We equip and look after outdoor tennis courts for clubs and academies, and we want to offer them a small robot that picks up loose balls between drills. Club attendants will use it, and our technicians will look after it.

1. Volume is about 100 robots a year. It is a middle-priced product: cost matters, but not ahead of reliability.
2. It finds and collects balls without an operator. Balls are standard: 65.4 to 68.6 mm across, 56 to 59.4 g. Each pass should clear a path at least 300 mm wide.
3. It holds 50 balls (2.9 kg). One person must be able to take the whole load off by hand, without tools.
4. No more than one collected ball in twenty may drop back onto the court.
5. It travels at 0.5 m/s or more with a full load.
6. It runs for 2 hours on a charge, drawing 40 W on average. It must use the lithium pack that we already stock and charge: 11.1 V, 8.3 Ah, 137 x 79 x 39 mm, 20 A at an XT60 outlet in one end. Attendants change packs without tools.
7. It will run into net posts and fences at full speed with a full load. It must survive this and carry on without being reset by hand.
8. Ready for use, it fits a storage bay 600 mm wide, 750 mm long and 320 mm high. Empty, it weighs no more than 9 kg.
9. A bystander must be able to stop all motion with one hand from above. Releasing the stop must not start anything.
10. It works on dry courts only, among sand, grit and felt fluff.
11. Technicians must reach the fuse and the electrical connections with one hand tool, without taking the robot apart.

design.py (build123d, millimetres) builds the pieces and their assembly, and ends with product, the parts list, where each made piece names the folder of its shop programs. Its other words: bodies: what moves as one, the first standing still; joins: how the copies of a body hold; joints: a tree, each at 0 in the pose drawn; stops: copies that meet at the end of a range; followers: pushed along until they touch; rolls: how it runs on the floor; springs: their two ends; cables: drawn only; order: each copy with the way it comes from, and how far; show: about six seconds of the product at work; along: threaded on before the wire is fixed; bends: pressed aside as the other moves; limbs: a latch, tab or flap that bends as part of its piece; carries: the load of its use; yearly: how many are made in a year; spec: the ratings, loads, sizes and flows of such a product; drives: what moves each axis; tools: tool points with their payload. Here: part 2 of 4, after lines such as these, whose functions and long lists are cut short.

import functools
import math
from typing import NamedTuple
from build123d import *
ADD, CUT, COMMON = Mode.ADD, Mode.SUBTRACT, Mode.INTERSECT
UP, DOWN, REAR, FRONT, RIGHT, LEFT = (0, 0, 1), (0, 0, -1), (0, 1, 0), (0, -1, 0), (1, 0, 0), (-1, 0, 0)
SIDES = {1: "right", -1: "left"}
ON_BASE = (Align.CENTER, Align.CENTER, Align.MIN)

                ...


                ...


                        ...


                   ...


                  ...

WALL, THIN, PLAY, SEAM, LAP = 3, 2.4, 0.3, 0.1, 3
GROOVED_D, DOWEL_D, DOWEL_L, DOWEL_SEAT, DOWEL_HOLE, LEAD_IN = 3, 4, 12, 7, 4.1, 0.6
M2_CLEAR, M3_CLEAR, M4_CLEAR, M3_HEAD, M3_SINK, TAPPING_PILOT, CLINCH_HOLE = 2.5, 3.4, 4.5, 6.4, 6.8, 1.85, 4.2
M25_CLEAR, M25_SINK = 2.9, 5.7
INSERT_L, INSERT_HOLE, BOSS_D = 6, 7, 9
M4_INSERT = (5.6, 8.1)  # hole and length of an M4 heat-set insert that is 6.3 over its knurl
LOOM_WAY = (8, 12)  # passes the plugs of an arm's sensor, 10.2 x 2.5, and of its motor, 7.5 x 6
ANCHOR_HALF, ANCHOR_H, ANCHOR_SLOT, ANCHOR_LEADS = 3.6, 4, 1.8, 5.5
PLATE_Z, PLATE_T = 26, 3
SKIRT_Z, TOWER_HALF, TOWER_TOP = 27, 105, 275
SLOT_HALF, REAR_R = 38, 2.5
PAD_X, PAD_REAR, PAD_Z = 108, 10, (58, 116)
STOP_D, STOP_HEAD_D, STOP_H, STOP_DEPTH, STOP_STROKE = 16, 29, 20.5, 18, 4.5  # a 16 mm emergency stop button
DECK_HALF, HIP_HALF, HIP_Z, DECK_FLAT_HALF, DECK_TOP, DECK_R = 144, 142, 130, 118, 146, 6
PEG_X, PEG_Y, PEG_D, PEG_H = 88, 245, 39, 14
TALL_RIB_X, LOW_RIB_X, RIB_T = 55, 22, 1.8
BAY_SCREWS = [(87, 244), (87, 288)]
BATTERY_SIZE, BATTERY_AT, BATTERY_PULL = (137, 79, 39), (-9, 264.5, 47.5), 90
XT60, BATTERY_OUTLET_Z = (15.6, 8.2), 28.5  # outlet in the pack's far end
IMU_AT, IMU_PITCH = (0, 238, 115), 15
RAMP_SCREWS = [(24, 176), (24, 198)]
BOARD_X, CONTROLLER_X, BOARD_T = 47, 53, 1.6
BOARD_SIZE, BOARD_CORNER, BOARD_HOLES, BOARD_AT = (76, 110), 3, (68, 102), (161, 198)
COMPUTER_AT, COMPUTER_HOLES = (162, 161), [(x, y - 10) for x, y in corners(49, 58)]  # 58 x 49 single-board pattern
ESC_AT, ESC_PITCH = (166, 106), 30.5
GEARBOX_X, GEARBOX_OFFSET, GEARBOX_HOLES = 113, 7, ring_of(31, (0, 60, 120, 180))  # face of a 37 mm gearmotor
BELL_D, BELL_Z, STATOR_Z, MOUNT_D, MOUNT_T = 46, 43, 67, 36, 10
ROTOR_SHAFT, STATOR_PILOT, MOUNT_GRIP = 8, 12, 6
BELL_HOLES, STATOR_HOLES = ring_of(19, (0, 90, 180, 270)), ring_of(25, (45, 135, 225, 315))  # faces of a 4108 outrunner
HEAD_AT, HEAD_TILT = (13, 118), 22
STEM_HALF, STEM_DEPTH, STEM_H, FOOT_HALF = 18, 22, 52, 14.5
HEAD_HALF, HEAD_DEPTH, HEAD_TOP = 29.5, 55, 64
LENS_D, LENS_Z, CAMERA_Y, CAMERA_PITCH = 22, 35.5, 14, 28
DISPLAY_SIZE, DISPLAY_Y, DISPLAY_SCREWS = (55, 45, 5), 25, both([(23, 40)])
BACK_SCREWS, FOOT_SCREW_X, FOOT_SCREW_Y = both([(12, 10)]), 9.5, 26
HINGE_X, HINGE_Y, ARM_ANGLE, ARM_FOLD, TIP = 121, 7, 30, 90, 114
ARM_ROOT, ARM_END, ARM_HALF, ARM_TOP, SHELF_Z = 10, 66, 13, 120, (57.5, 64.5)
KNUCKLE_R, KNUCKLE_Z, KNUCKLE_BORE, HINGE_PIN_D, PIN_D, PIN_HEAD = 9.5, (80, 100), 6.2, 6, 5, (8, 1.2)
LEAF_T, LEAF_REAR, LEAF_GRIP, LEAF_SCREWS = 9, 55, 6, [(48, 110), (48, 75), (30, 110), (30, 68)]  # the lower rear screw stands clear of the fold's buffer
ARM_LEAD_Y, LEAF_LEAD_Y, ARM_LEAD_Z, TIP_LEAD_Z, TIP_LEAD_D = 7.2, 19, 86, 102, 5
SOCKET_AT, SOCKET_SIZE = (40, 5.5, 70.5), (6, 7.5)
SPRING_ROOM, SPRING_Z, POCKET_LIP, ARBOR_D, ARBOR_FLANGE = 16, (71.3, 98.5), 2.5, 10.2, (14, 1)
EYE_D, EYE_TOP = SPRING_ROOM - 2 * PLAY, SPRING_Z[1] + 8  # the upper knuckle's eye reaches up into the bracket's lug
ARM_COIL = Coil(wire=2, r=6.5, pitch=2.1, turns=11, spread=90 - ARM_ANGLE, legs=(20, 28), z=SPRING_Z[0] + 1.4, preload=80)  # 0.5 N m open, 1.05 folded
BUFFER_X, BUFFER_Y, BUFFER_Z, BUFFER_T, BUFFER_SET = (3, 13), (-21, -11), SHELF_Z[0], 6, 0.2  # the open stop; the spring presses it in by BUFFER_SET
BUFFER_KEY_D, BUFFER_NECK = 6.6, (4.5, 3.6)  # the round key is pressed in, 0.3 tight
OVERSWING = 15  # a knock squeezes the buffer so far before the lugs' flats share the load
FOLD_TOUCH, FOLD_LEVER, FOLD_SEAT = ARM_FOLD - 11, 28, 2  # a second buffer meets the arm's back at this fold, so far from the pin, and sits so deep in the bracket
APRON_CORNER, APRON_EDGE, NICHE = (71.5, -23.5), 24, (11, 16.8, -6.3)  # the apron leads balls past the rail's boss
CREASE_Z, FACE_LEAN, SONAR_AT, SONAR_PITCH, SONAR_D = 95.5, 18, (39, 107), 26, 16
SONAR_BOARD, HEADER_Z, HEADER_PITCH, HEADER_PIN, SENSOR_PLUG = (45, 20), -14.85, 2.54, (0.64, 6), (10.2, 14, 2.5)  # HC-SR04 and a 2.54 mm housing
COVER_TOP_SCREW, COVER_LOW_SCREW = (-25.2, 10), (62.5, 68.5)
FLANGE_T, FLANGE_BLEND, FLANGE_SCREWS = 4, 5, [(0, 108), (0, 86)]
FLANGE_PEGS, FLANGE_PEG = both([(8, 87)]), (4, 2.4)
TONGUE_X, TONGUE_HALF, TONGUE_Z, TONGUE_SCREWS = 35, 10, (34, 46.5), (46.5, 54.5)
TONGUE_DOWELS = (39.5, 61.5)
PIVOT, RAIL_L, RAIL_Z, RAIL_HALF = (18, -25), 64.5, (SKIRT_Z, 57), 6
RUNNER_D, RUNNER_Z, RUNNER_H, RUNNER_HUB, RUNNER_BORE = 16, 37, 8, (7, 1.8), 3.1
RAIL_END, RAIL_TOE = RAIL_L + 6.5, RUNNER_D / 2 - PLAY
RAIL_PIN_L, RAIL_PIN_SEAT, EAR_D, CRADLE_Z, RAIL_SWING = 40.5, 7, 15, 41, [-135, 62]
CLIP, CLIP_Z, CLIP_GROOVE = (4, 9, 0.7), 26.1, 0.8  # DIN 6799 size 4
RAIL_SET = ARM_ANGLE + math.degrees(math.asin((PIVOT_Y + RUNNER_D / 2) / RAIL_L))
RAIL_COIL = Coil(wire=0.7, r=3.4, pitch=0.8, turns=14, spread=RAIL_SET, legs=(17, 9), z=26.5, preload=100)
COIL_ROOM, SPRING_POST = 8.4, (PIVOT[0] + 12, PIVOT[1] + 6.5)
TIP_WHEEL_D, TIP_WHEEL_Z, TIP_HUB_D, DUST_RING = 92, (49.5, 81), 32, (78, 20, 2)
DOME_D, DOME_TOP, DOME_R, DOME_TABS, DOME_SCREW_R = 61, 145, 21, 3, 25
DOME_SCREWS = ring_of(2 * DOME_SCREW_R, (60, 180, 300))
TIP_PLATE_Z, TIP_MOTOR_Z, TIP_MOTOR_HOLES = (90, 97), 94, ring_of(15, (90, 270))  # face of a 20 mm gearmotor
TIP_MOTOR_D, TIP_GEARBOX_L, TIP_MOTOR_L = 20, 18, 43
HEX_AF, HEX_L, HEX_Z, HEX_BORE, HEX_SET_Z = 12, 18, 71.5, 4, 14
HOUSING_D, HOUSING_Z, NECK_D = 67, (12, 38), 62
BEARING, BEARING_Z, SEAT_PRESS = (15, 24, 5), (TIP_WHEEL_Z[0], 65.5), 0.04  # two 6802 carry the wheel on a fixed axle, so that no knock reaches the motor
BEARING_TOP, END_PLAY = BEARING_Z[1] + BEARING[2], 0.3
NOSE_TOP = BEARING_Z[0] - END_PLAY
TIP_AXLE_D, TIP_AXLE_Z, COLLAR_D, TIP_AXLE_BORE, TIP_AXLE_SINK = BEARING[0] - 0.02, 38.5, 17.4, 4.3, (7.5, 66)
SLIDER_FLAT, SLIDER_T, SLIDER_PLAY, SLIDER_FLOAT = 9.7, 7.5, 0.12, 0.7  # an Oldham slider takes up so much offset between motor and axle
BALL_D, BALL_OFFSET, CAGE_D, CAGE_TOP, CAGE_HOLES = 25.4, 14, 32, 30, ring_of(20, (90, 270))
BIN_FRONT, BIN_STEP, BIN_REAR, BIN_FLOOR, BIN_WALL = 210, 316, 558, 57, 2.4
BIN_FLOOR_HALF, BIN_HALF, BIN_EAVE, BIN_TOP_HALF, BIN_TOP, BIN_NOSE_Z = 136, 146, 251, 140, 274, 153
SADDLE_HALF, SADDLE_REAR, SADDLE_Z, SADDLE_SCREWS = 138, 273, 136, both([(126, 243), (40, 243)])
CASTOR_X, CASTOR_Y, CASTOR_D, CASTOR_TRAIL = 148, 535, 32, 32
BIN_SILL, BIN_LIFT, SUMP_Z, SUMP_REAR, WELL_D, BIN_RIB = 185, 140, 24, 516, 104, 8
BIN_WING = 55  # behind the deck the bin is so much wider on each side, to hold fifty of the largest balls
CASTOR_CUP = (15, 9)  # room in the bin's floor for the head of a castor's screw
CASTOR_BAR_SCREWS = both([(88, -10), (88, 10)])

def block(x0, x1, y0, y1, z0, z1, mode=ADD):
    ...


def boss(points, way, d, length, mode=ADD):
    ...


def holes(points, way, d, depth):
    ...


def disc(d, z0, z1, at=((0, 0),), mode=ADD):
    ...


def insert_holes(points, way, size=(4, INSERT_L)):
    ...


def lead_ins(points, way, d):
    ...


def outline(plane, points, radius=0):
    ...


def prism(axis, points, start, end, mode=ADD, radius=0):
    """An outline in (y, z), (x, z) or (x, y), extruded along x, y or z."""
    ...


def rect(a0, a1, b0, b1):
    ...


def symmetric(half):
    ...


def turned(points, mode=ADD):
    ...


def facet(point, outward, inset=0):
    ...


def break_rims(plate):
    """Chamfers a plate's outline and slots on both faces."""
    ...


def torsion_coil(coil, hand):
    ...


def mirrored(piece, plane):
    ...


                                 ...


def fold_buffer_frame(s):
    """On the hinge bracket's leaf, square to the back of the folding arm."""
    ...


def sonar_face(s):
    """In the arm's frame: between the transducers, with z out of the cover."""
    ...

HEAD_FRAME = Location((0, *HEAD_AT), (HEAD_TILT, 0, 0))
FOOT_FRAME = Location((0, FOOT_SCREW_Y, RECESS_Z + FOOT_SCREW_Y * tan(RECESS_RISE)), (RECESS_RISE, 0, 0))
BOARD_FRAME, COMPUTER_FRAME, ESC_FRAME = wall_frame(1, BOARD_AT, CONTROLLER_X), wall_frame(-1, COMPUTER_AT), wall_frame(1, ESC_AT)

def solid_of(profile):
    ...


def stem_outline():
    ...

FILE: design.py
def make_sensor_bracket():
    floor, room = HEAD_FRAME.inverse() * FOOT_FRAME, STEM_HALF - 1.6
    camera = [(x, CAMERA_Y, LENS_Z + z) for x, z in corners(CAMERA_PITCH, CAMERA_PITCH)]
    back = [(x, STEM_DEPTH, z) for x, z in BACK_SCREWS]
    width, depth, height = DISPLAY_SIZE
    with BuildPart() as part:
        dy, dz = swung(0, -20, -HEAD_TILT)
        prism("x", [(0, 2), (0, 0), (dy, dz), (STEM_DEPTH + dy, dz), (STEM_DEPTH, 0), (STEM_DEPTH, 2)], -FOOT_HALF, FOOT_HALF)
        split(bisect_by=Plane(floor), keep=Keep.TOP)
        extrude(stem_outline(), STEM_DEPTH, dir=REAR)
        with BuildPart():
            prism("z", rect(-HEAD_HALF, HEAD_HALF, 0, HEAD_DEPTH), STEM_H, HEAD_TOP, radius=3)
            prism("y", rect(-HEAD_HALF, HEAD_HALF, STEM_H, HEAD_TOP + 5), 0, HEAD_DEPTH, COMMON, 2.5)  # rounded under its ends
        prism("y", rect(-room, room, 4, STEM_H), 2, STEM_DEPTH, CUT)
        with Locations((0, DISPLAY_Y, HEAD_TOP)):
            Box(width + 0.5, depth + 0.5, 2 * height, mode=CUT)
        block(-7, 7, 15, STEM_DEPTH, STEM_H, HEAD_TOP, CUT)  # way of the display's lead
        for x, y, z in camera:
            block(x - 2.7, x + 2.7, 2, y, z - 2.7, z + 2.7)
        boss(back, FRONT, 6, STEM_DEPTH - 2)
        holes(camera + back, FRONT, TAPPING_PILOT, 7)
        holes([(0, 0, LENS_Z)], REAR, LENS_D + 0.4, 2)
        disc(M2_CLEAR, STEM_H, HEAD_TOP, DISPLAY_SCREWS, CUT)
        with Locations(floor):
            insert_holes(both([(FOOT_SCREW_X, 0, 0)]), UP)
            holes([(0, 0, 0)], UP, 10, 16)
    return part.part


def make_sensor_back():
    with BuildPart() as part:
        extrude(stem_outline(), 1.8, dir=REAR)
        block(-STEM_HALF, STEM_HALF, 0, 2, STEM_H - PLAY, STEM_H, CUT)
        for s in SIDES:
            block(s * (STEM_HALF - 3.7), s * (STEM_HALF - 1.9), -2, 0, 16, STEM_H - 6)
        holes([(x, 0, z) for x, z in BACK_SCREWS], REAR, M2_CLEAR, 2)
    return part.part


# Arms

def knuckle(z0, z1):
    turned([(0, z0), (KNUCKLE_R - LEAD_IN, z0), (KNUCKLE_R, z0 + LEAD_IN), (KNUCKLE_R, z1 - LEAD_IN), (KNUCKLE_R - LEAD_IN, z1), (0, z1)])


def make_right_hinge_bracket():
    """About the hinge, square to the tower."""
    wall, back, top = PAD_X - HINGE_X, TOWER_HALF - HINGE_X, ARM_TOP
    def with_arm(angle, points): return [swung(x, y, angle - ARM_ANGLE) for x, y in points]
    fold_stop = with_arm(ARM_FOLD, [(ARM_ROOT, 4.5), (ARM_ROOT, 12)])
    anvil = with_arm(0, [(BUFFER_X[0], BUFFER_Y[0] - 1), (BUFFER_X[0], BUFFER_Y[1])])
    foot, low = SHELF_Z[0], SHELF_Z[1] + PLAY
    with BuildPart() as part:
        prism("z", [(wall, anvil[0][1]), *anvil, *with_arm(-OVERSWING, [(0, -KNUCKLE_R - PLAY)]), (0, 0), (wall, 0)], foot, low)  # the buffer's anvil
        disc(2 * (KNUCKLE_R + PLAY), foot, low, mode=CUT)
        block(wall, -KNUCKLE_R - 0.5, -5, 15, foot, top - 2)
        prism("z", [(back, PAD_REAR + PLAY - HINGE_Y), (-KNUCKLE_R - 0.5, PAD_REAR + PLAY - HINGE_Y), (back + LEAF_T, 8), (back + LEAF_T, LEAF_REAR - HINGE_Y), (back, LEAF_REAR - HINGE_Y)], foot, PAD_Z[1])
        seat = Pos(-HINGE_X, -HINGE_Y, 0) * fold_buffer_frame(1)  # of the fold's buffer, level with the arm's solid shelf
        root, nose = (tuple(point(seat, BUFFER_X[1] - FOLD_SEAT, y)[:2]) for y in (BUFFER_Y[1] + LEAF_T, BUFFER_Y[0] - FOLD_SEAT))
        prism("z", [(back, root[1]), root, nose, (nose[0], LEAF_REAR - HINGE_Y), (back, LEAF_REAR - HINGE_Y)], *SHELF_Z)
        extrude(seat * buffer_section(0, 0), BUFFER_T, mode=CUT)
        for z0, z1, reach in ((low, KNUCKLE_Z[0] - PLAY, 19), (KNUCKLE_Z[1] + PLAY, top, 10.5)):
            back_stop = with_arm(-OVERSWING, [(ARM_ROOT, -reach), (ARM_ROOT, -4.5)])
            prism("z", [(wall, anvil[0][1] if z0 == low else back_stop[0][1]), *back_stop, (0, 0), *fold_stop, (wall, fold_stop[1][1])], z0, z1)
            knuckle(z0, z1)
            block(-7, -5, back_stop[0][1] - 1, back_stop[0][1] + 5, z1 - 10, z1, CUT)
        block(-5, 0, anvil[0][1], anvil[0][1] + 3, low, KNUCKLE_Z[0], CUT)
        disc(HINGE_PIN_D, low, top, mode=CUT)
        for z0, z1 in ((SPRING_Z[0], KNUCKLE_Z[0]), (KNUCKLE_Z[1], EYE_TOP + PLAY)):  # pockets of the spring and the eye, open toward the arm
            disc(SPRING_ROOM, z0, z1, mode=CUT)
            prism("z", with_arm(-OVERSWING, rect(0, SPRING_ROOM, -SPRING_ROOM / 2, SPRING_ROOM / 2)), z0, z1, CUT)
        for opening in (rect(0, SPRING_ROOM, 0, SPRING_ROOM / 2), rect(POCKET_LIP, SPRING_ROOM, 0, KNUCKLE_R)):
            prism("z", with_arm(0, opening), SPRING_Z[0], KNUCKLE_Z[0], CUT)
        prism("z", with_arm(ARM_FOLD, rect(0, SPRING_ROOM, -SPRING_ROOM, SPRING_ROOM / 2)), KNUCKLE_Z[1], EYE_TOP + PLAY, CUT)
        leg = ARM_COIL.z + ARM_COIL.rise
        block(-ARM_COIL.r - ARM_COIL.wire / 2, 0, 0, ARM_COIL.legs[1] + 2, leg - 1.5, leg + 1.5, CUT)  # seat of the spring's upper leg
        lead_ins([(0, 0, top), (0, 0, SPRING_Z[0])], DOWN, HINGE_PIN_D)
        holes([(back, y - HINGE_Y, z) for y, z in LEAF_SCREWS], RIGHT, M3_CLEAR, LEAF_T)
        holes([(back + LEAF_GRIP, y - HINGE_Y, z) for y, z in LEAF_SCREWS], RIGHT, M3_HEAD, LEAF_T)
        with Locations((back + LEAF_T / 2, LEAF_LEAD_Y - HINGE_Y, ARM_LEAD_Z)):
            Box(LEAF_T, *LOOM_WAY, mode=CUT)
    return part.part


def make_left_hinge_bracket():
    return mirrored(make_right_hinge_bracket(), Plane.YZ)


def cover_face(depth, low):
    """The creased front of the sensor box in (y, z), at a depth under its surface."""
    y, crease = depth - ARM_HALF, CREASE_Z - depth * tan(FACE_LEAN / 2)
    return [(y, low), (y, crease), (y + (ARM_TOP - crease) * tan(FACE_LEAN), ARM_TOP)]


def beside_rail(swing, points):
    """Points of the rail's frame in the arm's, with the rail swung so far."""
    return [(PIVOT[0] + x, PIVOT[1] + y) for x, y in (swung(*p, 180 + RAIL_SET - swing) for p in points)]


def top_bevel():
    facet((ARM_END - 1.5, 0, ARM_TOP), (1, 0, 1))


def buffer_section(z, grow):
    """The buffer's block, and the round key behind it that holds it in the arm or the hinge bracket."""
    middle = sum(BUFFER_Y) / 2
    with BuildSketch(Plane.XY.offset(z)) as sketch:
        Polygon(*rect(BUFFER_X[0] - BUFFER_SET, BUFFER_X[1], *BUFFER_Y), align=None)
        with Locations((BUFFER_X[1] + BUFFER_NECK[0], middle)):
            Rectangle(BUFFER_NECK[0], BUFFER_NECK[1] + 2 * grow, align=(Align.MAX, Align.CENTER))
            Circle(BUFFER_KEY_D / 2 + grow)
    return sketch.sketch


def make_arm_buffer():  # takes the spring's 1.2 J in 3 mm, with 0.6 kN
    with BuildPart() as part:
        extrude(buffer_section(0, 0.15), BUFFER_T)
    return part.part


def make_right_arm():
    under, shelf = SHELF_Z
    room_end, back = ARM_END - 4, ARM_HALF - THIN
    edge, throat = beside_rail(RAIL_SWING[0], [(APRON_EDGE, RAIL_HALF + (RAIL_TOE - RAIL_HALF) * APRON_EDGE / RAIL_END), (0, RAIL_HALF)])
    with BuildPart() as part:
        block(ARM_ROOT, ARM_END, -ARM_HALF, ARM_HALF, SKIRT_Z, ARM_TOP)
        top_bevel()
        block(ARM_ROOT + THIN, room_end, -ARM_HALF, back, shelf, ARM_TOP - THIN, CUT)
        block(ARM_ROOT, ARM_ROOT + 6.2, -ARM_HALF, back, 110, ARM_TOP)  # corner bosses of the cover's screws
        block(ARM_END - 7, ARM_END, -ARM_HALF, back, shelf, shelf + 8)
        block(ARM_ROOT, ARM_COIL.legs[0] + 4, -ARM_HALF, back, shelf, ARM_COIL.z + 4)  # holds the arm spring's lower leg
        prism("x", [*cover_face(THIN, shelf), (-20, ARM_TOP), (-20, shelf)], 0, ARM_END, CUT)
        seat = [tuple(point(sonar_face(1), 0, y, -13.6)[1:]) for y in (-9, 9)]
        for x in (SONAR_AT[0] - 21.5, SONAR_AT[0] + 19.5):  # ribs behind the sensor board
            prism("x", [*seat, (back, seat[1][1]), (back, seat[0][1])], x, x + 2)
        block(SOCKET_AT[0], SOCKET_AT[0] + RIB_T, 0, back, shelf, SOCKET_AT[2] + 6.5)  # panel of the motor's socket, below and behind the sensor's plug
        with Locations(SOCKET_AT):
            Box(2 * RIB_T, SOCKET_SIZE[0] + PLAY, SOCKET_SIZE[1] + PLAY, mode=CUT)

        # Apron, with a cradle that takes knocks on the rail off its pin, and the ear of the rail's pivot
        prism("z", [(ARM_ROOT, -ARM_HALF), (ARM_ROOT, -ARM_HALF - 3), PIVOT, throat, edge, APRON_CORNER, (ARM_END, -ARM_HALF)], SKIRT_Z, shelf)
        disc(2 * (RAIL_HALF + PLAY), SKIRT_Z, under, [PIVOT], CUT)
        prism("z", beside_rail(RAIL_SWING[1], rect(0, 30, -RAIL_HALF, RAIL_HALF)), SKIRT_Z, CRADLE_Z, CUT)
        square = Plane((*PIVOT, 0), x_dir=(*swung(1, 0, ARM_ANGLE), 0), z_dir=(*swung(0, -1, ARM_ANGLE), 0)).offset(-NICHE[2])
        extrude(outline(square, [(NICHE[0], SKIRT_Z), (NICHE[1], SKIRT_Z), (NICHE[1], under - 3), (NICHE[0], under - 7)]), 15, dir=square.z_dir, mode=CUT)
        disc(EAR_D, under, shelf, [PIVOT])
        prism("z", [(PIVOT[0] - EAR_D / 2, PIVOT[1]), (PIVOT[0], PIVOT[1] - EAR_D / 2), edge, (edge[0], -ARM_HALF), (ARM_ROOT, -ARM_HALF)], under, shelf)
        disc(RAIL_PIN_SEAT, under, shelf, [PIVOT], CUT)
        lead_ins([(*PIVOT, shelf)], DOWN, RAIL_PIN_SEAT)
        holes([(*SPRING_POST, SKIRT_Z)], UP, 4, 9.5)
        extrude(buffer_section(BUFFER_Z, 0), shelf - BUFFER_Z, mode=CUT)  # the buffer's pocket runs right through the shelf, and the apron is its floor

        # Seat of the castor housing's tongue
        block(ARM_ROOT, ARM_END, -2 + THIN, ARM_HALF, SKIRT_Z, TONGUE_Z[0], CUT)
        block(TONGUE_X - PLAY, ARM_END, -TONGUE_HALF - PLAY, TONGUE_HALF + PLAY, SKIRT_Z, TONGUE_Z[1], CUT)
        insert_holes([(x, 0, TONGUE_Z[1]) for x in TONGUE_SCREWS], UP)
        holes([(x, 0, TONGUE_Z[1]) for x in TONGUE_DOWELS], UP, DOWEL_D, DOWEL_SEAT)

        # Knuckles; the upper one is hollow for the arm spring
        for z0, z1 in (SHELF_Z, KNUCKLE_Z):
            knuckle(z0, z1)
            block(0, ARM_ROOT, -KNUCKLE_R, KNUCKLE_R, z0, z1)
        disc(EYE_D, KNUCKLE_Z[1] - LEAD_IN, EYE_TOP)
        prism("z", [(0, -EYE_D / 2), (ARM_ROOT, 1 - EYE_D / 2), (ARM_ROOT, EYE_D / 2), (0, EYE_D / 2)], KNUCKLE_Z[1], EYE_TOP)
        disc(KNUCKLE_BORE, under, ARM_TOP, mode=CUT)
        lead_ins([(0, 0, shelf), (0, 0, EYE_TOP)], DOWN, KNUCKLE_BORE)
        disc(SPRING_ROOM, *SPRING_Z, mode=CUT)
        block(-KNUCKLE_R, 0, -SPRING_ROOM / 2, SPRING_ROOM / 2, *SPRING_Z, CUT)
        block(-KNUCKLE_R, -POCKET_LIP, -KNUCKLE_R, KNUCKLE_R, *SPRING_Z, CUT)
        block(-KNUCKLE_R, ARM_ROOT + THIN, 4, ARM_HALF, SPRING_Z[1] - 3.6, SPRING_Z[1], CUT)  # its upper leg sweeps this slot
        holes([(ARM_ROOT, 0.2 - ARM_COIL.r, ARM_COIL.z)], RIGHT, ARM_COIL.wire + 2 * PLAY, ARM_COIL.legs[0] + 2 - ARM_ROOT)

        block(ARM_ROOT, 26, KNUCKLE_R, ARM_HALF, KNUCKLE_Z[0], KNUCKLE_Z[0] + LOOM_WAY[1], CUT)  # the loom's plugs come in behind the knuckle
        holes([(ARM_END, ARM_LEAD_Y, TIP_LEAD_Z)], LEFT, TIP_LEAD_D, 9)
        holes([(ARM_END, y, z) for y, z in FLANGE_SCREWS], LEFT, 4, 4)
        boss([(ARM_END, y, z) for y, z in FLANGE_PEGS], RIGHT, *FLANGE_PEG)  # they locate the motor plate
        chamfer(part.edges(Select.LAST).filter_by(GeomType.CIRCLE).group_by(Axis.X)[-1], 0.5)
        holes([(COVER_LOW_SCREW[0], -ARM_HALF, COVER_LOW_SCREW[1])], REAR, TAPPING_PILOT, 9)
        with Locations(sonar_face(1)):
            disc(TAPPING_PILOT, -9, 0, [COVER_TOP_SCREW], CUT)
    return part.part


def make_left_arm():
    return mirrored(make_right_arm(), Plane.XZ)


def make_right_sensor_cover():
    low = SHELF_Z[1] + PLAY
    with BuildPart() as part:
        prism("x", cover_face(0, low) + cover_face(THIN, low)[::-1], ARM_ROOT + PLAY, ARM_END)
        chamfer(part.edges().filter_by(Axis.X).group_by(Axis.Z)[-1], 0.5)
        top_bevel()
        with Locations(sonar_face(1)):
            cans = both([(SONAR_PITCH / 2, 0)])
            disc(SONAR_D + 3.2, -11.9, -THIN, cans)  # sleeves that hold the board on its ribs
            disc(SONAR_D + 0.4, -12, 0, cans, CUT)
            disc(M2_CLEAR, -THIN, 0, [COVER_TOP_SCREW], CUT)
            disc(4.6, -0.9, 0, [COVER_TOP_SCREW], CUT)
        seat = [(COVER_LOW_SCREW[0], -ARM_HALF, COVER_LOW_SCREW[1])]
        holes(seat, REAR, M2_CLEAR, THIN)
        holes(seat, REAR, 4.6, 0.9)
    return part.part


def make_left_sensor_cover():
    return mirrored(make_right_sensor_cover(), Plane.XZ)


def pin_profile(d, length, head=PIN_HEAD[0]):
    return [(head / 2, -PIN_HEAD[1]), (head / 2, 0), (d / 2, 0), (d / 2, length - 0.4), (d / 2 - 0.4, length)]


HINGE_PIN_PROFILE, HINGE_PIN_KNURL = pin_profile(HINGE_PIN_D + 0.04, ARM_TOP - SHELF_Z[0]), (3, 12)  # its knurl bites in the bracket's upper lug
RAIL_PIN_SHOULDER = SHELF_Z[1] - SHELF_Z[0]
RAIL_PIN_PROFILE = [*pin_profile(RAIL_PIN_SEAT + 0.04, RAIL_PIN_SHOULDER, 9.5), (PIN_D / 2, RAIL_PIN_SHOULDER), *pin_profile(PIN_D, RAIL_PIN_L)[-2:]]
RAIL_PIN_KNURL = (1, 6)  # it bites in the arm's ear
ARBOR_L = SPRING_Z[1] - SPRING_Z[0] - 0.4
ARBOR_PROFILE = [(ARBOR_FLANGE[0] / 2, 0), (ARBOR_FLANGE[0] / 2, ARBOR_FLANGE[1]), (ARBOR_D / 2, ARBOR_FLANGE[1]), (ARBOR_D / 2, ARBOR_L - LEAD_IN), (ARBOR_D / 2 - LEAD_IN, ARBOR_L)]
RUNNER_PROFILE = [(RUNNER_D / 2, 0), (RUNNER_D / 2, RUNNER_H - 0.5), (RUNNER_D / 2 - 0.5, RUNNER_H), (RUNNER_HUB[0] / 2, RUNNER_H), (RUNNER_HUB[0] / 2, RUNNER_H + RUNNER_HUB[1])]


def make_hinge_pin():
    with BuildPart() as part:
        turned(solid_of(HINGE_PIN_PROFILE))
    return part.part


def make_rail_pin():
    with BuildPart() as part:
        turned(solid_of(RAIL_PIN_PROFILE))
        turned(rect(CLIP[0] / 2, PIN_D, SHELF_Z[1] - CLIP_Z, SHELF_Z[1] - CLIP_Z + CLIP_GROOVE), CUT)
    return part.part


def make_right_rail():
    """Its face rises to the roller's rim, so that no ball lodges before the roller."""
    low, high = RAIL_Z
    end, fork = RAIL_END, RAIL_L - RUNNER_D / 2 - 0.8
    with BuildPart() as part:
        prism("z", [(0, RAIL_HALF), (0, -RAIL_HALF), (12, -RAIL_HALF), (26, 0.5), (fork - 6, 0.5), (fork + 2, -4), (end, -4), (end, RAIL_TOE)], low, high)
        block(0, 26, -RAIL_HALF, 0.5, CRADLE_Z - 0.8, high, CUT)  # clears the arm's cradle
        disc(2 * RAIL_HALF, low, high)
        disc(PIN_D + PLAY, low, high, mode=CUT)
        disc(GROOVED_D, low, high, [(RAIL_L, 0)], CUT)
        block(fork, end, -RAIL_HALF, RAIL_TOE, RUNNER_Z - PLAY, RUNNER_Z + RUNNER_H + RUNNER_HUB[1] + PLAY, CUT)
        roof, leg = RAIL_COIL.z + RAIL_COIL.rise + RAIL_COIL.wire / 2 + 0.1, -RAIL_COIL.r - RAIL_COIL.wire / 2
        disc(COIL_ROOM, low, roof, mode=CUT)  # seat of the rail spring
        block(0, RAIL_COIL.legs[1] + 1, leg, leg + 1.2, low, roof, CUT)
        lead_ins([(0, 0, high)], DOWN, PIN_D + PLAY)
    return part.part


def make_left_rail():
    return mirrored(make_right_rail(), Plane.XZ)


def make_rail_roller():
    with BuildPart() as part:
        turned(solid_of(RUNNER_PROFILE))
        disc(RUNNER_BORE, 0, RUNNER_H + RUNNER_HUB[1], mode=CUT)
    return part.part


def make_right_rail_spring():  # it goes in slack; its long leg is then hooked in front of the screw head under the arm
    with BuildPart() as part:
        torsion_coil(RAIL_COIL, 1)
    return part.part


def make_left_rail_spring():
    return mirrored(make_right_rail_spring(), Plane.XZ)


def make_right_arm_spring():  # holds the arm on its open stop, and brings it back after a knock
    with BuildPart() as part:
        torsion_coil(ARM_COIL, -1)
    return part.part


def make_left_arm_spring():
    return mirrored(make_right_arm_spring(), Plane.XZ)


def make_spring_arbor():  # hangs in the arm spring by its flange until the hinge pin is in
    with BuildPart() as part:
        turned(solid_of(ARBOR_PROFILE))
        disc(HINGE_PIN_D + PLAY, 0, ARBOR_L, mode=CUT)
    return part.part


def make_tip_motor_plate():
    low, high = TIP_PLATE_Z
    root = ARM_END - TIP
    face = root + FLANGE_T
    with BuildPart() as part:
        disc(DOME_D - 1, low, high)
        block(root, 0, -ARM_HALF, ARM_HALF, low, high)
        block(root, face, -ARM_HALF, ARM_HALF, TIP_WHEEL_Z[1] + 1, 115)
        for y in (-ARM_HALF, ARM_HALF - WALL):
            prism("y", [(face, high), (-29.5, high), (-29.5, high + 2), (face + 7, high + 5), (face, 111)], y, y + WALL)
        with BuildSketch(Plane.XZ):  # blend under the plate
            Polygon(*rect(face, face + FLANGE_BLEND, low - FLANGE_BLEND, low), align=None)
            with Locations((face + FLANGE_BLEND, low - FLANGE_BLEND)):
                Circle(FLANGE_BLEND, mode=CUT)
        extrude(amount=ARM_HALF, both=True)
        block(face, face + FLANGE_BLEND, -M3_HEAD / 2, M3_HEAD / 2, low - FLANGE_BLEND, low, CUT)
        with BuildSketch(Plane.YZ.offset(root)):  # a hole and a slot for the arm's pegs
            with Locations(FLANGE_PEGS[0]):
                Circle((FLANGE_PEG[0] + PLAY) / 2)
            with Locations(FLANGE_PEGS[1]):
                SlotCenterToCenter(1.2, FLANGE_PEG[0] + PLAY)
        extrude(amount=FLANGE_PEG[1] + PLAY, mode=CUT)
        with PolarLocations(DOME_D / 2, DOME_TABS):
            Box(2 * THIN + 1.8, 11.6, 2 * DOME_TOP, mode=CUT)
        disc(TIP_MOTOR_D + PLAY, TIP_MOTOR_Z, high, mode=CUT)
        disc(7.4, low, high, mode=CUT)
        with Locations(*[(x, y, low) for x, y in TIP_MOTOR_HOLES]), Locations(Rot(180, 0, 0)):
            CounterSinkHole(M25_CLEAR / 2, M25_SINK / 2, counter_sink_angle=90)
        disc(M3_CLEAR, low, high, DOME_SCREWS, CUT)
        disc(M3_HEAD, low, low + 2, DOME_SCREWS, CUT)
        holes([(root, y, z) for y, z in FLANGE_SCREWS], RIGHT, M3_CLEAR + PLAY, FLANGE_T)
        holes([(root, s * ARM_LEAD_Y, TIP_LEAD_Z) for s in SIDES], RIGHT, TIP_LEAD_D, FLANGE_T)
    return part.part


def dome_form(inset):
    with BuildPart() as part:
        disc(DOME_D - 2 * inset, TIP_PLATE_Z[0] - 0.6, DOME_TOP - inset)
        fillet(part.edges().group_by(Axis.Z)[-1], DOME_R - inset)
    return part.part


def make_dome():
    rim = TIP_PLATE_Z[1]
    with BuildPart() as part:
        add(dome_form(0))
        add(dome_form(THIN), mode=CUT)
        with BuildSketch(Plane.XY.offset(rim)):  # three tabs reach down past the plate
            Circle(DOME_D)
            with PolarLocations(DOME_D / 2, DOME_TABS):
                Rectangle(12, 11, mode=CUT)
        extrude(amount=-10, mode=CUT)
        with Locations((0, 0, rim)), PolarLocations(DOME_SCREW_R - 0.3, DOME_TABS, start_angle=180 / DOME_TABS):
            Box(8.4, 8.4, 10, align=ON_BASE)
        insert_holes([(x, y, rim) for x, y in DOME_SCREWS], UP)
        for s in SIDES:  # notches for the motor's lead
            block(-DOME_D, -20, s * ARM_LEAD_Y - 2.5, s * ARM_LEAD_Y + 2.5, rim, TIP_LEAD_Z + 3, CUT)
    return part.part


def make_hex_coupling():
    with BuildPart() as part:
        with BuildSketch():
            RegularPolygon(HEX_AF / 2, 6, major_radius=False)
            Circle(HEX_BORE / 2, mode=CUT)
        extrude(amount=HEX_L)
        holes([(0, 0, HEX_SET_Z)], REAR, 3, HEX_AF)
    return part.part


COLLAR_Z = (BEARING_Z[0] + BEARING[2] + END_PLAY, BEARING_Z[1])

TIP_AXLE_PROFILE = [(TIP_AXLE_D / 2 - 0.5, TIP_AXLE_Z), (TIP_AXLE_D / 2, TIP_AXLE_Z + 0.5), (TIP_AXLE_D / 2, COLLAR_Z[0]), (COLLAR_D / 2, COLLAR_Z[0]),
                    (COLLAR_D / 2, COLLAR_Z[1]), (TIP_AXLE_D / 2, COLLAR_Z[1]), (TIP_AXLE_D / 2, BEARING_TOP - 0.8), (TIP_AXLE_D / 2 - 0.5, BEARING_TOP - PLAY)]


def make_tip_axle():  # stands in the castor housing; its collar is shut in between the wheel's bearings
    with BuildPart() as part:
        turned(solid_of(TIP_AXLE_PROFILE))
        disc(TIP_AXLE_BORE, TIP_AXLE_Z, BEARING_TOP, mode=CUT)
        disc(*TIP_AXLE_SINK, BEARING_TOP, mode=CUT)
    return part.part


def make_drive_slider():  # slides along x on two flats of the coupling, and along y in the wheel
    flat, corner = HEX_AF / 2 + SLIDER_PLAY, (HEX_AF / 2 + SLIDER_PLAY) / cos(30)
    with BuildPart() as part:
        disc(BEARING[1] - 2 * (SLIDER_FLOAT + SLIDER_PLAY), 0, SLIDER_T)
        block(-SLIDER_FLAT, SLIDER_FLAT, -BEARING[1], BEARING[1], 0, SLIDER_T, COMMON)
        prism("z", symmetric([(corner / 2 + SLIDER_FLOAT, -flat), (corner + SLIDER_FLOAT, 0), (corner / 2 + SLIDER_FLOAT, flat)]), 0, SLIDER_T, CUT)
        chamfer(part.edges().group_by(Axis.Z)[0] + part.edges().group_by(Axis.Z)[-1], 0.4)
    return part.part


def make_tip_wheel():
    low, high = TIP_WHEEL_Z
    with BuildPart() as part:
        disc(TIP_WHEEL_D, low, high)
        chamfer(part.edges().filter_by(GeomType.CIRCLE), 1.5)
        with BuildSketch(Plane.XY.offset(low)):  # spokes
            Circle(DUST_RING[0] / 2 - 3)
            Circle(TIP_HUB_D / 2, mode=CUT)
            with PolarLocations(0, 3):
                Rectangle(TIP_WHEEL_D, THIN, mode=CUT)
        extrude(amount=high - low - WALL, mode=CUT)
        disc(BEARING[1] - SEAT_PRESS, low, BEARING_TOP, mode=CUT)
        lead_ins([(0, 0, low)], UP, BEARING[1] - LEAD_IN)
        with BuildSketch(Plane.XY.offset(BEARING_TOP)):  # the slider's track
            Circle((BEARING[1] - SEAT_PRESS) / 2)
            Rectangle(2 * (SLIDER_FLAT + SLIDER_PLAY), BEARING[1], mode=COMMON)
        extrude(amount=SLIDER_T + 2 * PLAY, mode=CUT)
        disc(HEX_AF / cos(30) + 2 * (SLIDER_FLOAT + PLAY), low, high, mode=CUT)
    return part.part


def make_dust_ring():
    with BuildPart() as part:
        turned(rect(DUST_RING[1] / 2, DUST_RING[0] / 2, 0, DUST_RING[2]))
    return part.part


def make_castor_housing():
    low, high = TONGUE_Z
    nose = [(COLLAR_D / 2 + LEAD_IN, high), (COLLAR_D / 2, NOSE_TOP), (0, NOSE_TOP)]  # under the lower bearing's inner ring
    cage = [(BALL_OFFSET + x, y) for x, y in CAGE_HOLES]
    tongue = [(x - TIP, 0) for x in TONGUE_SCREWS]
    with BuildPart() as part:
        turned([(0, HOUSING_Z[0]), (HOUSING_D / 2, HOUSING_Z[0]), (HOUSING_D / 2, HOUSING_Z[1]), (NECK_D / 2, HOUSING_Z[1] + 1), (NECK_D / 2, high), *nose])
        block(TONGUE_X - TIP, 0, -TONGUE_HALF, TONGUE_HALF, low, high)
        disc(BEARING[0], TIP_AXLE_Z, NOSE_TOP, mode=CUT)  # the axle's socket
        lead_ins([(0, 0, NOSE_TOP)], DOWN, BEARING[0] - LEAD_IN)
        insert_holes([(0, 0, TIP_AXLE_Z)], DOWN, M4_INSERT)
        disc(CAGE_D + 0.4, HOUSING_Z[0], CAGE_TOP, [(BALL_OFFSET, 0)], CUT)
        disc(M3_CLEAR, CAGE_TOP, high, cage, CUT)
        disc(M3_HEAD, CAGE_TOP + WALL, high, cage, CUT)
        disc(M3_CLEAR + PLAY, low, high, tongue, CUT)
        disc(M3_HEAD, low, high - 5, tongue, CUT)
        disc(DOWEL_HOLE, low, high, [(x - TIP, 0) for x in TONGUE_DOWELS], CUT)
    return part.part


# Bin

def bin_form(wall, floor):
    with BuildPart() as part:
        for wing, front in ((0, BIN_FRONT), (BIN_WING, BIN_STEP)):
            prism("y", symmetric([(BIN_FLOOR_HALF + wing - wall, BIN_FLOOR), (BIN_HALF + wing - wall, BIN_EAVE), (BIN_TOP_HALF + wing + 1 - 2.4 * wall, BIN_TOP - 4), (BIN_TOP_HALF + wing - 2 * wall, BIN_TOP)]), front + wall, BIN_REAR - wall)
        prism("x", [(0, 0), (0, BIN_NOSE_Z + floor), (BIN_STEP + wall, BIN_NOSE_Z + floor), (BIN_STEP + wall, BIN_FLOOR + floor), (600, BIN_FLOOR + floor), (600, 0)], -200, 200, CUT)
        with BuildSketch(Plane.XY.offset(SUMP_Z + floor)):  # the floor is sunk ahead of the castors
            Polygon(*rect(wall - BIN_FLOOR_HALF - BIN_WING, BIN_FLOOR_HALF + BIN_WING - wall, BIN_STEP + wall, SUMP_REAR - wall), align=None)
            with Locations(*both([(CASTOR_X, CASTOR_Y)])):
                Circle(WELL_D / 2 + wall, mode=CUT)
        extrude(amount=BIN_FLOOR - SUMP_Z)
    return part.part


def make_bin():
    floor, shelf = SUMP_Z + THIN, BIN_FLOOR + THIN
    feet = [(x, CASTOR_Y + y) for x, y in CASTOR_BAR_SCREWS]
    with BuildPart() as part:
        add(bin_form(0, 0))
        add(bin_form(BIN_WALL, THIN), mode=CUT)
        prism("y", rect(-SLOT_HALF - 5, SLOT_HALF + 5, BIN_SILL, 300), BIN_FRONT, BIN_FRONT + BIN_WALL, CUT, 10)  # the balls' way in
        with BuildSketch(Plane.YZ):  # hand holes
            with Locations((400, 228)):
                SlotOverall(95, 28)
        extrude(amount=BIN_HALF + BIN_WING, both=True, mode=CUT)
        inside = BIN_REAR - BIN_WALL
        prism("x", [(inside, BIN_TOP - 10), (inside, BIN_TOP), (inside - 6, BIN_TOP), (inside - 6, BIN_TOP - 3)], 1 - BIN_TOP_HALF - BIN_WING, BIN_TOP_HALF + BIN_WING - 1)  # rim
        for s in SIDES:
            block(s * (SADDLE_HALF + 0.8), s * (SADDLE_HALF + 2.8), BIN_FRONT, BIN_STEP + 1, SADDLE_Z, BIN_NOSE_Z + 1)  # skirts beside the saddle
            for x in (s * 32, s * CASTOR_BAR_SCREWS[0][0]):  # floor ribs between the rows of balls, which run on over the castor bar
                prism("x", [(BIN_STEP + 1, floor), (SUMP_REAR - 1, floor), (SUMP_REAR - 1, shelf), (inside, shelf), (inside, shelf + BIN_RIB),
                            (SUMP_REAR - BIN_RIB, shelf + BIN_RIB), (SUMP_REAR - BIN_RIB, floor + BIN_RIB), (BIN_STEP + 1, floor + BIN_RIB)], x - THIN / 2, x + THIN / 2)
        disc(2 * BOSS_D, shelf, shelf + BIN_RIB, feet)
        for grow, mode in ((THIN, ADD), (0, CUT)):  # cups over the castors' screws
            disc(CASTOR_CUP[0] + 2 * grow, BIN_FLOOR, BIN_FLOOR + CASTOR_CUP[1] + grow, both([(CASTOR_X, CASTOR_Y)]), mode)
        insert_holes([(x, y, BIN_FLOOR) for x, y in feet], UP)
        disc(8, SUMP_Z, floor, [(x, y) for x in (-120, -68, 0, 68, 120) for y in (340, 470)], CUT)  # drains
        disc(M3_CLEAR + 0.5, BIN_NOSE_Z, BIN_NOSE_Z + THIN, SADDLE_SCREWS, CUT)
        disc(PEG_D + 3, BIN_NOSE_Z, BIN_NOSE_Z + THIN, both([(PEG_X, PEG_Y)]), CUT)
    return part.part


def make_bin_saddle():
    with BuildPart() as part:
        prism("y", symmetric([(DECK_FLAT_HALF + 2, DECK_TOP), (DECK_FLAT_HALF + 16, SADDLE_Z), (SADDLE_HALF, SADDLE_Z), (SADDLE_HALF, BIN_NOSE_Z)]), BIN_FRONT + 1, SADDLE_REAR)
        with Locations(*both([(PEG_X, PEG_Y, DECK_TOP)])), Locations(Rot(180, 0, 0)):
            CounterSinkHole(PEG_D / 2 + 0.4, PEG_D / 2 + 1.4, counter_sink_angle=90)
        insert_holes([(x, y, BIN_NOSE_Z) for x, y in SADDLE_SCREWS], DOWN)
    return part.part


def make_castor_bar():
    with BuildPart() as part:
        with BuildSketch():
            SlotCenterToCenter(2 * CASTOR_X, 34)
            with Locations(*both([(CASTOR_X, 0)])):
                Circle(4.5, mode=CUT)
            with Locations(*CASTOR_BAR_SCREWS):
                Circle(M3_CLEAR / 2, mode=CUT)
        extrude(amount=PLATE_T)
        break_rims(part)
    return part.part


# Bought units

def make_drive_motor():
    centre = [(0, GEARBOX_OFFSET)]
    with BuildPart() as part:
        disc(37, -24, 0, centre)
        disc(34.5, -55, -24, centre)
        disc(33, -66, -55, centre)  # encoder cap
        block(-8, 8, GEARBOX_OFFSET + 12, GEARBOX_OFFSET + 21, -63, -57)  # outlet of its fixed lead
        disc(12, 0, 6)
        disc(6.04, -10, 6, mode=CUT)
        disc(3, -5, 0, [(x, y + GEARBOX_OFFSET) for x, y in GEARBOX_HOLES], CUT)
    return part.part


def make_flatted_shaft(d, inside, flat_from, length):
    with BuildPart() as part:
        turned([(0, -inside), (d / 2 - 0.01, -inside), (d / 2 - 0.01, length - 0.4), (d / 2 - 0.4, length), (0, length)])
        block(-d, d, d / 2 - 0.5, d, flat_from, length, CUT)
    return part.part


def make_tip_motor():
    with BuildPart() as part:
        disc(TIP_MOTOR_D, 0, TIP_MOTOR_L)
        disc(7, -1, 0)
        for s in SIDES:
            block(s * 7.7, s * TIP_MOTOR_D, -TIP_MOTOR_D, TIP_MOTOR_D, TIP_GEARBOX_L, TIP_MOTOR_L, CUT)  # flats of the 130 can
            block(-1.4, 1.4, s * 7 - 0.25, s * 7 + 0.25, TIP_MOTOR_L, TIP_MOTOR_L + 3)  # tabs for push-on receptacles
        disc(4.04, -1, 8, mode=CUT)
        disc(2.5, 0, 5, TIP_MOTOR_HOLES, CUT)
    return part.part


def make_intake_stator():
    with BuildPart() as part:
        disc(BELL_D - 2, STATOR_Z - 3, STATOR_Z)
        disc(41, BELL_Z + 8, STATOR_Z - 3)
        disc(STATOR_PILOT, STATOR_Z, STATOR_Z + 2)
        disc(ROTOR_SHAFT + 0.04, BELL_Z, STATOR_Z, mode=CUT)
        disc(3, STATOR_Z - 5, STATOR_Z, STATOR_HOLES, CUT)
    return part.part


def make_intake_rotor():
    with BuildPart() as part:
        disc(BELL_D, BELL_Z, STATOR_Z - 3.5)
        disc(41.6, BELL_Z + 7, STATOR_Z, mode=CUT)
        disc(ROTOR_SHAFT, BELL_Z - 3, STATOR_Z - 0.1)
        disc(3, BELL_Z, BELL_Z + 5, BELL_HOLES, CUT)
    return part.part


def make_ball_cage():
    with BuildPart() as part:
        turned([(0, 9.5), (13.2, 9.5), (13.8, HOUSING_Z[0] + 0.5), (CAGE_D / 2, HOUSING_Z[0] + 0.5), (CAGE_D / 2, CAGE_TOP), (0, CAGE_TOP)])
        with Locations((0, 0, BALL_D / 2)):
            Sphere(BALL_D / 2 + 0.08, mode=CUT)
        disc(3, CAGE_TOP - 6, CAGE_TOP, CAGE_HOLES, CUT)
    return part.part


def make_ball(d):
    with BuildPart() as part:
        Sphere(d / 2)
    return part.part


CASTOR_TOP = BIN_FLOOR - PLATE_T


def make_castor_swivel():
    with BuildPart() as part:
        turned([(4, CASTOR_TOP), (14, CASTOR_TOP), (14, CASTOR_TOP - 4), (7, CASTOR_TOP - 4), (7, CASTOR_TOP - 9), (12, CASTOR_TOP - 9), (12, CASTOR_TOP - 12), (4, CASTOR_TOP - 12)])
    return part.part


def make_castor_fork():
    top, axle = CASTOR_TOP - 4.05, CASTOR_D / 2
    with BuildPart() as part:
        disc(30, top - 4.9, top)
        block(-24, 0, -11, 11, top - 4.9, top)
        for y in (-11, 8.5):
            prism("y", [(-13, top), (-24, top), (-CASTOR_TRAIL - 5, axle), (-CASTOR_TRAIL - 2, axle - 5), (-CASTOR_TRAIL + 4, axle - 4), (-13, top - 10)], y, y + 2.5)
        boss([(-CASTOR_TRAIL, -11, axle)], REAR, 5, 22)
        disc(14.1, 0, top, mode=CUT)
    return part.part


def make_castor_wheel():
    with BuildPart() as part:
        turned(rect(2.55, CASTOR_D / 2, -8.3, 8.3))
        fillet(part.edges().filter_by(GeomType.CIRCLE).group_by(SortBy.RADIUS)[-1], 4)
    return part.part


def make_battery():
    length, width, height = BATTERY_SIZE
    end, mid = length / 2, height / 2
    with BuildPart() as part:
        Box(length, width, height, align=ON_BASE)
        chamfer(part.edges().filter_by(Axis.Z), 6)
        chamfer(part.edges().group_by(Axis.Z)[0] + part.edges().group_by(Axis.Z)[-1], 2.5)
        with BuildSketch(Plane.XY.offset(mid)):  # seam of the case's halves
            Rectangle(length + 2, width + 2)
            with BuildSketch(mode=CUT) as core:
                Rectangle(length - 1, width - 1)
                chamfer(core.vertices(), 5.7)
        extrude(amount=0.3, both=True, mode=CUT)
        with Locations((0, 0, 0), (0, 0, height)):  # grip ribs and notches along the edges
            for k in range(3):
                with GridLocations(0, width - 12 - 6 * k, 1, 2):
                    Box(104 - 6 * k, 1.2, 1, mode=CUT)
            with GridLocations(54, width - 4, 3, 2):
                Box(2.5, 4, 4, mode=CUT)
        block(end, end + 0.6, -29, -12, mid + 0.5, mid + 11.5)  # rocker switch in its bezel
        prism("z", [(end, -26), (end + 2, -26), (end + 1, -15), (end, -15)], mid + 2.5, mid + 9.5)
        for y in (7, 26):  # 5.5 x 2.1 sockets in square bezels, for the charger and small loads
            block(end - 0.5, end, y - 5, y + 5, mid + 1, mid + 11, CUT)
            holes([(end, y, mid + 6)], LEFT, 5.5, 10)
            boss([(end - 10, y, mid + 6)], RIGHT, 2, 8.5)
        block(end - 10, end, 17, 30, 6, 12, CUT)  # USB socket
        holes([(end, y, 9) for y in range(-12, 9, 5)], LEFT, 2, 1)  # charge lights
        with Locations((-end, 0, BATTERY_OUTLET_Z)):
            Box(16, *XT60, mode=CUT)
    return part.part


def make_battery_plug():
    with BuildPart() as part:
        block(-XT60[0] / 2, XT60[0] / 2, -XT60[1] / 2, XT60[1] / 2, -7.5, 15)
        chamfer(part.edges().group_by(Axis.Z)[-1], 1.5)
    return part.part


def make_arm_socket():
    with BuildPart() as part:
        with Locations((3, 0, 0)):
            Box(14, *SOCKET_SIZE)
        with Locations((-0.5, 0, 0)):
            Box(1, SOCKET_SIZE[0] + 2, SOCKET_SIZE[1] + 2)
    return part.part


def header_pins(size, length, mode):
    with Locations((0, -(SONAR_BOARD[1] + length) / 2, HEADER_Z)), GridLocations(HEADER_PITCH, 0, 4, 1):
        Box(size, length, size, mode=mode)


def make_sensor_plug():
    with BuildPart() as part:
        with Locations((0, -(SONAR_BOARD[1] + SENSOR_PLUG[1]) / 2, HEADER_Z)):
            Box(*SENSOR_PLUG)
        header_pins(HEADER_PIN[0] - 0.04, HEADER_PIN[1] + 1, CUT)
    return part.part


def make_ultrasonic_sensor():
    with BuildPart() as part:
        cans = both([(SONAR_PITCH / 2, 0)])
        half, edge = SONAR_BOARD[0] / 2, SONAR_BOARD[1] / 2
        block(-half, half, -edge, edge, -13.6, -12)
        block(-17, 17, 1, 7, -15.2, -13.6)
        block(-5, 5, -edge, 2.5 - edge, -16.1, -13.6)  # four-way header
        header_pins(HEADER_PIN[0], HEADER_PIN[1], ADD)
        disc(SONAR_D, -12, 0, cans)
        disc(SONAR_D - 2.6, -3, 0, cans, CUT)
    return part.part


def make_camera():
    with BuildPart() as part:
        block(-16, 16, -16, 16, -BOARD_T, 0)
        block(-5, 5, -15, -10, -5, -BOARD_T)  # socket
        turned([(0, 0), (8, 0), (8, 7), (6, 7), (6, 10), (LENS_D / 2, 10), (LENS_D / 2, 15), (LENS_D / 2 - 1.5, 15.5), (4.5, 14), (3.5, 14.8), (0, 15.2)])
        disc(M2_CLEAR, -BOARD_T, 0, corners(CAMERA_PITCH, CAMERA_PITCH), CUT)
    return part.part


def make_display():
    with BuildPart() as part:
        Box(*DISPLAY_SIZE, align=ON_BASE)
        disc(2, 0, 3.8, [(x, y - DISPLAY_Y) for x, y in DISPLAY_SCREWS], CUT)
    return part.part


def make_computer():
    with BuildPart() as part:
        prism("z", rect(-28, 28, -42.5, 42.5), 0, BOARD_T, radius=3)
        for x, width, height in ((18, 16, 13.5), (-1, 14, 16), (-19, 14, 16)):  # network and USB sockets
            block(x - width / 2, x + width / 2, 25, 44, BOARD_T, BOARD_T + height)
        block(-27, -22, -35.5, 15.5, BOARD_T, 10)  # pin header
        block(-12, 3, -21, -6, BOARD_T, 10)  # processor and heat sink
        disc(2.7, 0, BOARD_T, COMPUTER_HOLES, CUT)
    return part.part


def make_speed_controller():
    with BuildPart() as part:
        prism("z", rect(-19, 19, -19, 19), 0, BOARD_T, radius=3)
        block(-11, 11, -17, 17, BOARD_T, 5)
        block(13, 18, -5, 5, BOARD_T, 5)  # outlet of its fixed signal lead
        disc(3.2, 0, BOARD_T, corners(ESC_PITCH, ESC_PITCH), CUT)
    return part.part


def make_inertial_sensor():
    with BuildPart() as part:
        block(-10.5, 10.5, -13, 3, 0, BOARD_T)
        block(-2, 2, -6, -2, BOARD_T, 2.6)
        block(-6, 6, -13, -9, BOARD_T, 7)  # outlet of its fixed lead
        disc(3.2, 0, BOARD_T, both([(IMU_PITCH / 2, 0)]), CUT)
    return part.part


def make_beam_head():
    with BuildPart() as part:
        disc(6, -9, 0)
        fillet(part.edges().group_by(Axis.Z)[0], 2.5)
        disc(8, 0, 3)
    return part.part


def make_stop_switch():
    r, head = STOP_D / 2, STOP_HEAD_D / 2
    with BuildPart() as part:
        with BuildSketch(Plane.XZ):
            with BuildLine():
                Polyline((0, STOP_H), (0, -STOP_DEPTH), (r - 0.7, -STOP_DEPTH), (r - 0.7, -9), (r, -9), (r, 0), (r + 3, 0), (r + 3, 4), (r, 4), (r, 10), (head, 10), (head, STOP_H - 2.5))
                TangentArc((0, STOP_H), (head, STOP_H - 2.5), tangent=(1, 0))
            make_face()
        revolve(axis=Axis.Z)
        for x, y in corners(7, 7):  # tabs of its two contacts
            block(x - 0.25, x + 0.25, y - 1.4, y + 1.4, -STOP_DEPTH - 6, -STOP_DEPTH)
    return part.part


def make_power_switch():
    with BuildPart() as part:
        block(-10.5, 10.5, -7.5, 7.5, 0, 2)
        block(-9.5, 9.5, -6.35, 6.35, -11, 0)
        prism("y", [(-8.3, 2), (8.3, 2), (8.3, 5), (-8.3, 3)], -5, 5)
        for s in SIDES:
            block(s * 3.1, s * 3.9, -2.4, 2.4, -17.1, -11)
    return part.part


def make_ring(bore, outside, z0, z1):
    with BuildPart() as part:
        turned(rect(bore / 2, outside / 2, z0, z1))
    return part.part


def make_rail_clip():
    with BuildPart() as part:
        turned(rect(CLIP[0] / 2, CLIP[1] / 2, 0, CLIP[2]))
        block(0, CLIP[1], -0.4 * CLIP[0], 0.4 * CLIP[0], 0, CLIP[2], CUT)
    return part.part


def make_cable_tie():
    half, top = ANCHOR_HALF + 0.2, ANCHOR_LEADS + 1.5
    with BuildPart() as part:
        prism("x", rect(-half - 1, half + 1, ANCHOR_SLOT - 1, top + 1), -1.25, 1.25, radius=1.2)
        prism("x", rect(-half, half, ANCHOR_SLOT, top), -1.25, 1.25, CUT, 0.2)
        block(-2.2, 2.2, -2.2, 2.2, top + 0.5, top + 4)
    return part.part


def make_clinch_nut():
    with BuildPart() as part:
        turned([(1.5, -0.9), (2.1, -0.9), (2.1, 0), (3.15, 0), (3.15, 1.5), (1.5, 1.5)])
    return part.part


def make_grooved_pin(length, d=GROOVED_D):
    with BuildPart() as part:
        disc(d, 0, length)
        chamfer(part.edges().filter_by(GeomType.CIRCLE), 0.3)
    return part.part


def make_screw(form, d, length):
    r = d / 2
    head = {"button": [(r, 0), (0.95 * d, 0), (0.95 * d, 0.08 * d), (0.75 * d, 0.36 * d), (0.42 * d, 0.55 * d)],
            "cap": [(r, 0), (0.75 * d + 0.5, 0), (0.75 * d + 0.5, 0.9 * d), (0.67 * d + 0.5, d)],
            "pan": [(r, 0), (0.95 * d, 0), (0.95 * d, 0.48 * d), (0.64 * d, 0.82 * d)],
            "sunk": [(r, -0.62 * d), (1.12 * d, 0)], "set": [(r, 0)]}[form]
    top = head[-1][1]
    with BuildPart() as part:
        turned([(0, -length), (0.77 * r, -length), (r, 0.12 * d - length), *head, (0, top)])
        with BuildSketch(Plane.XY.offset(top)):
            if form == "pan":
                Rectangle(d, 0.25 * d)
                Rectangle(0.25 * d, d)
            else:
                RegularPolygon({"cap": 0.4, "set": 0.25}.get(form, 0.32) * d, 6, major_radius=False)
        extrude(amount=-0.38 * d, mode=CUT)
    return part.part


# Fastenings: each is a row of like screws, with the heat-set inserts that they go into
# Machine and set screws are bought with a nylon locking patch (DIN 267-28), which their names leave out

class Row(NamedTuple):
    screw: str
    seats: list  # under each head, with z toward the driver
    body: str = "chassis"
    host: str = ""  # the copy that holds the inserts
    grip: float = PLATE_T
    insert: str = "Insert M3x6"


def seats(points, way, frame=Location()):
    return [frame * Plane(p, z_dir=way).location for p in points]


def level(points, z):
    return [(x, y, z) for x, y in points]


M3X6, M3X8, M3X10, M3X12, M4X10 = "Button screw M3x6", "Button screw M3x8", "Button screw M3x10", "Button screw M3x12", "Button screw M4x10"
CAP, SUNK, TAPPING = "Cap screw M3x8", "Countersunk screw M3x8", "Tapping screw"
ROWS = {
    "ramp": Row(M3X8, seats(level(both(RAMP_SCREWS), PLATE_Z), DOWN), host="Ramp-1"),
    "bay": Row(M3X8, seats(level(both(BAY_SCREWS), PLATE_Z), DOWN), host="Battery bay-1"),
    "inertial": Row(M3X6, seats(both([(IMU_PITCH / 2, 0, BOARD_T)]), UP, Pos(IMU_AT)), host="Battery bay-1", grip=BOARD_T),
    "board": Row(M3X6, seats(level(corners(*BOARD_HOLES), BOARD_T), UP, BOARD_FRAME), host="Chute-1", grip=BOARD_T),
    "esc": Row(M3X6, seats(level(corners(ESC_PITCH, ESC_PITCH), BOARD_T), UP, ESC_FRAME), host="Chute-1", grip=BOARD_T),
    "computer": Row(TAPPING, seats(level(COMPUTER_HOLES, BOARD_T), UP, COMPUTER_FRAME)),
    "foot": Row(M3X12, seats(both([(FOOT_SCREW_X, 0, -2 * WALL)]), DOWN, FOOT_FRAME), host="Sensor bracket-1", grip=2 * WALL),
    "camera": Row(TAPPING, seats([(x, CAMERA_Y + BOARD_T, LENS_Z + z) for x, z in corners(CAMERA_PITCH, CAMERA_PITCH)], REAR, HEAD_FRAME)),
    "back": Row(TAPPING, seats([(x, STEM_DEPTH + 1.8, z) for x, z in BACK_SCREWS], REAR, HEAD_FRAME)),
    "display": Row("Display screw", seats(level(DISPLAY_SCREWS, STEM_H), DOWN, HEAD_FRAME)),
    "saddle": Row(M3X8, seats(level(SADDLE_SCREWS, BIN_NOSE_Z + THIN), UP), "bin", "Bin saddle-1", THIN),
    "castor bar": Row(M3X8, seats(level(CASTOR_BAR_SCREWS, CASTOR_TOP), DOWN, Pos(0, CASTOR_Y, 0)), "bin", "Bin-1"),
    "castors": Row("Castor screw with thread lock", seats(both([(CASTOR_X, CASTOR_Y, BIN_FLOOR)]), UP), "bin"),
}
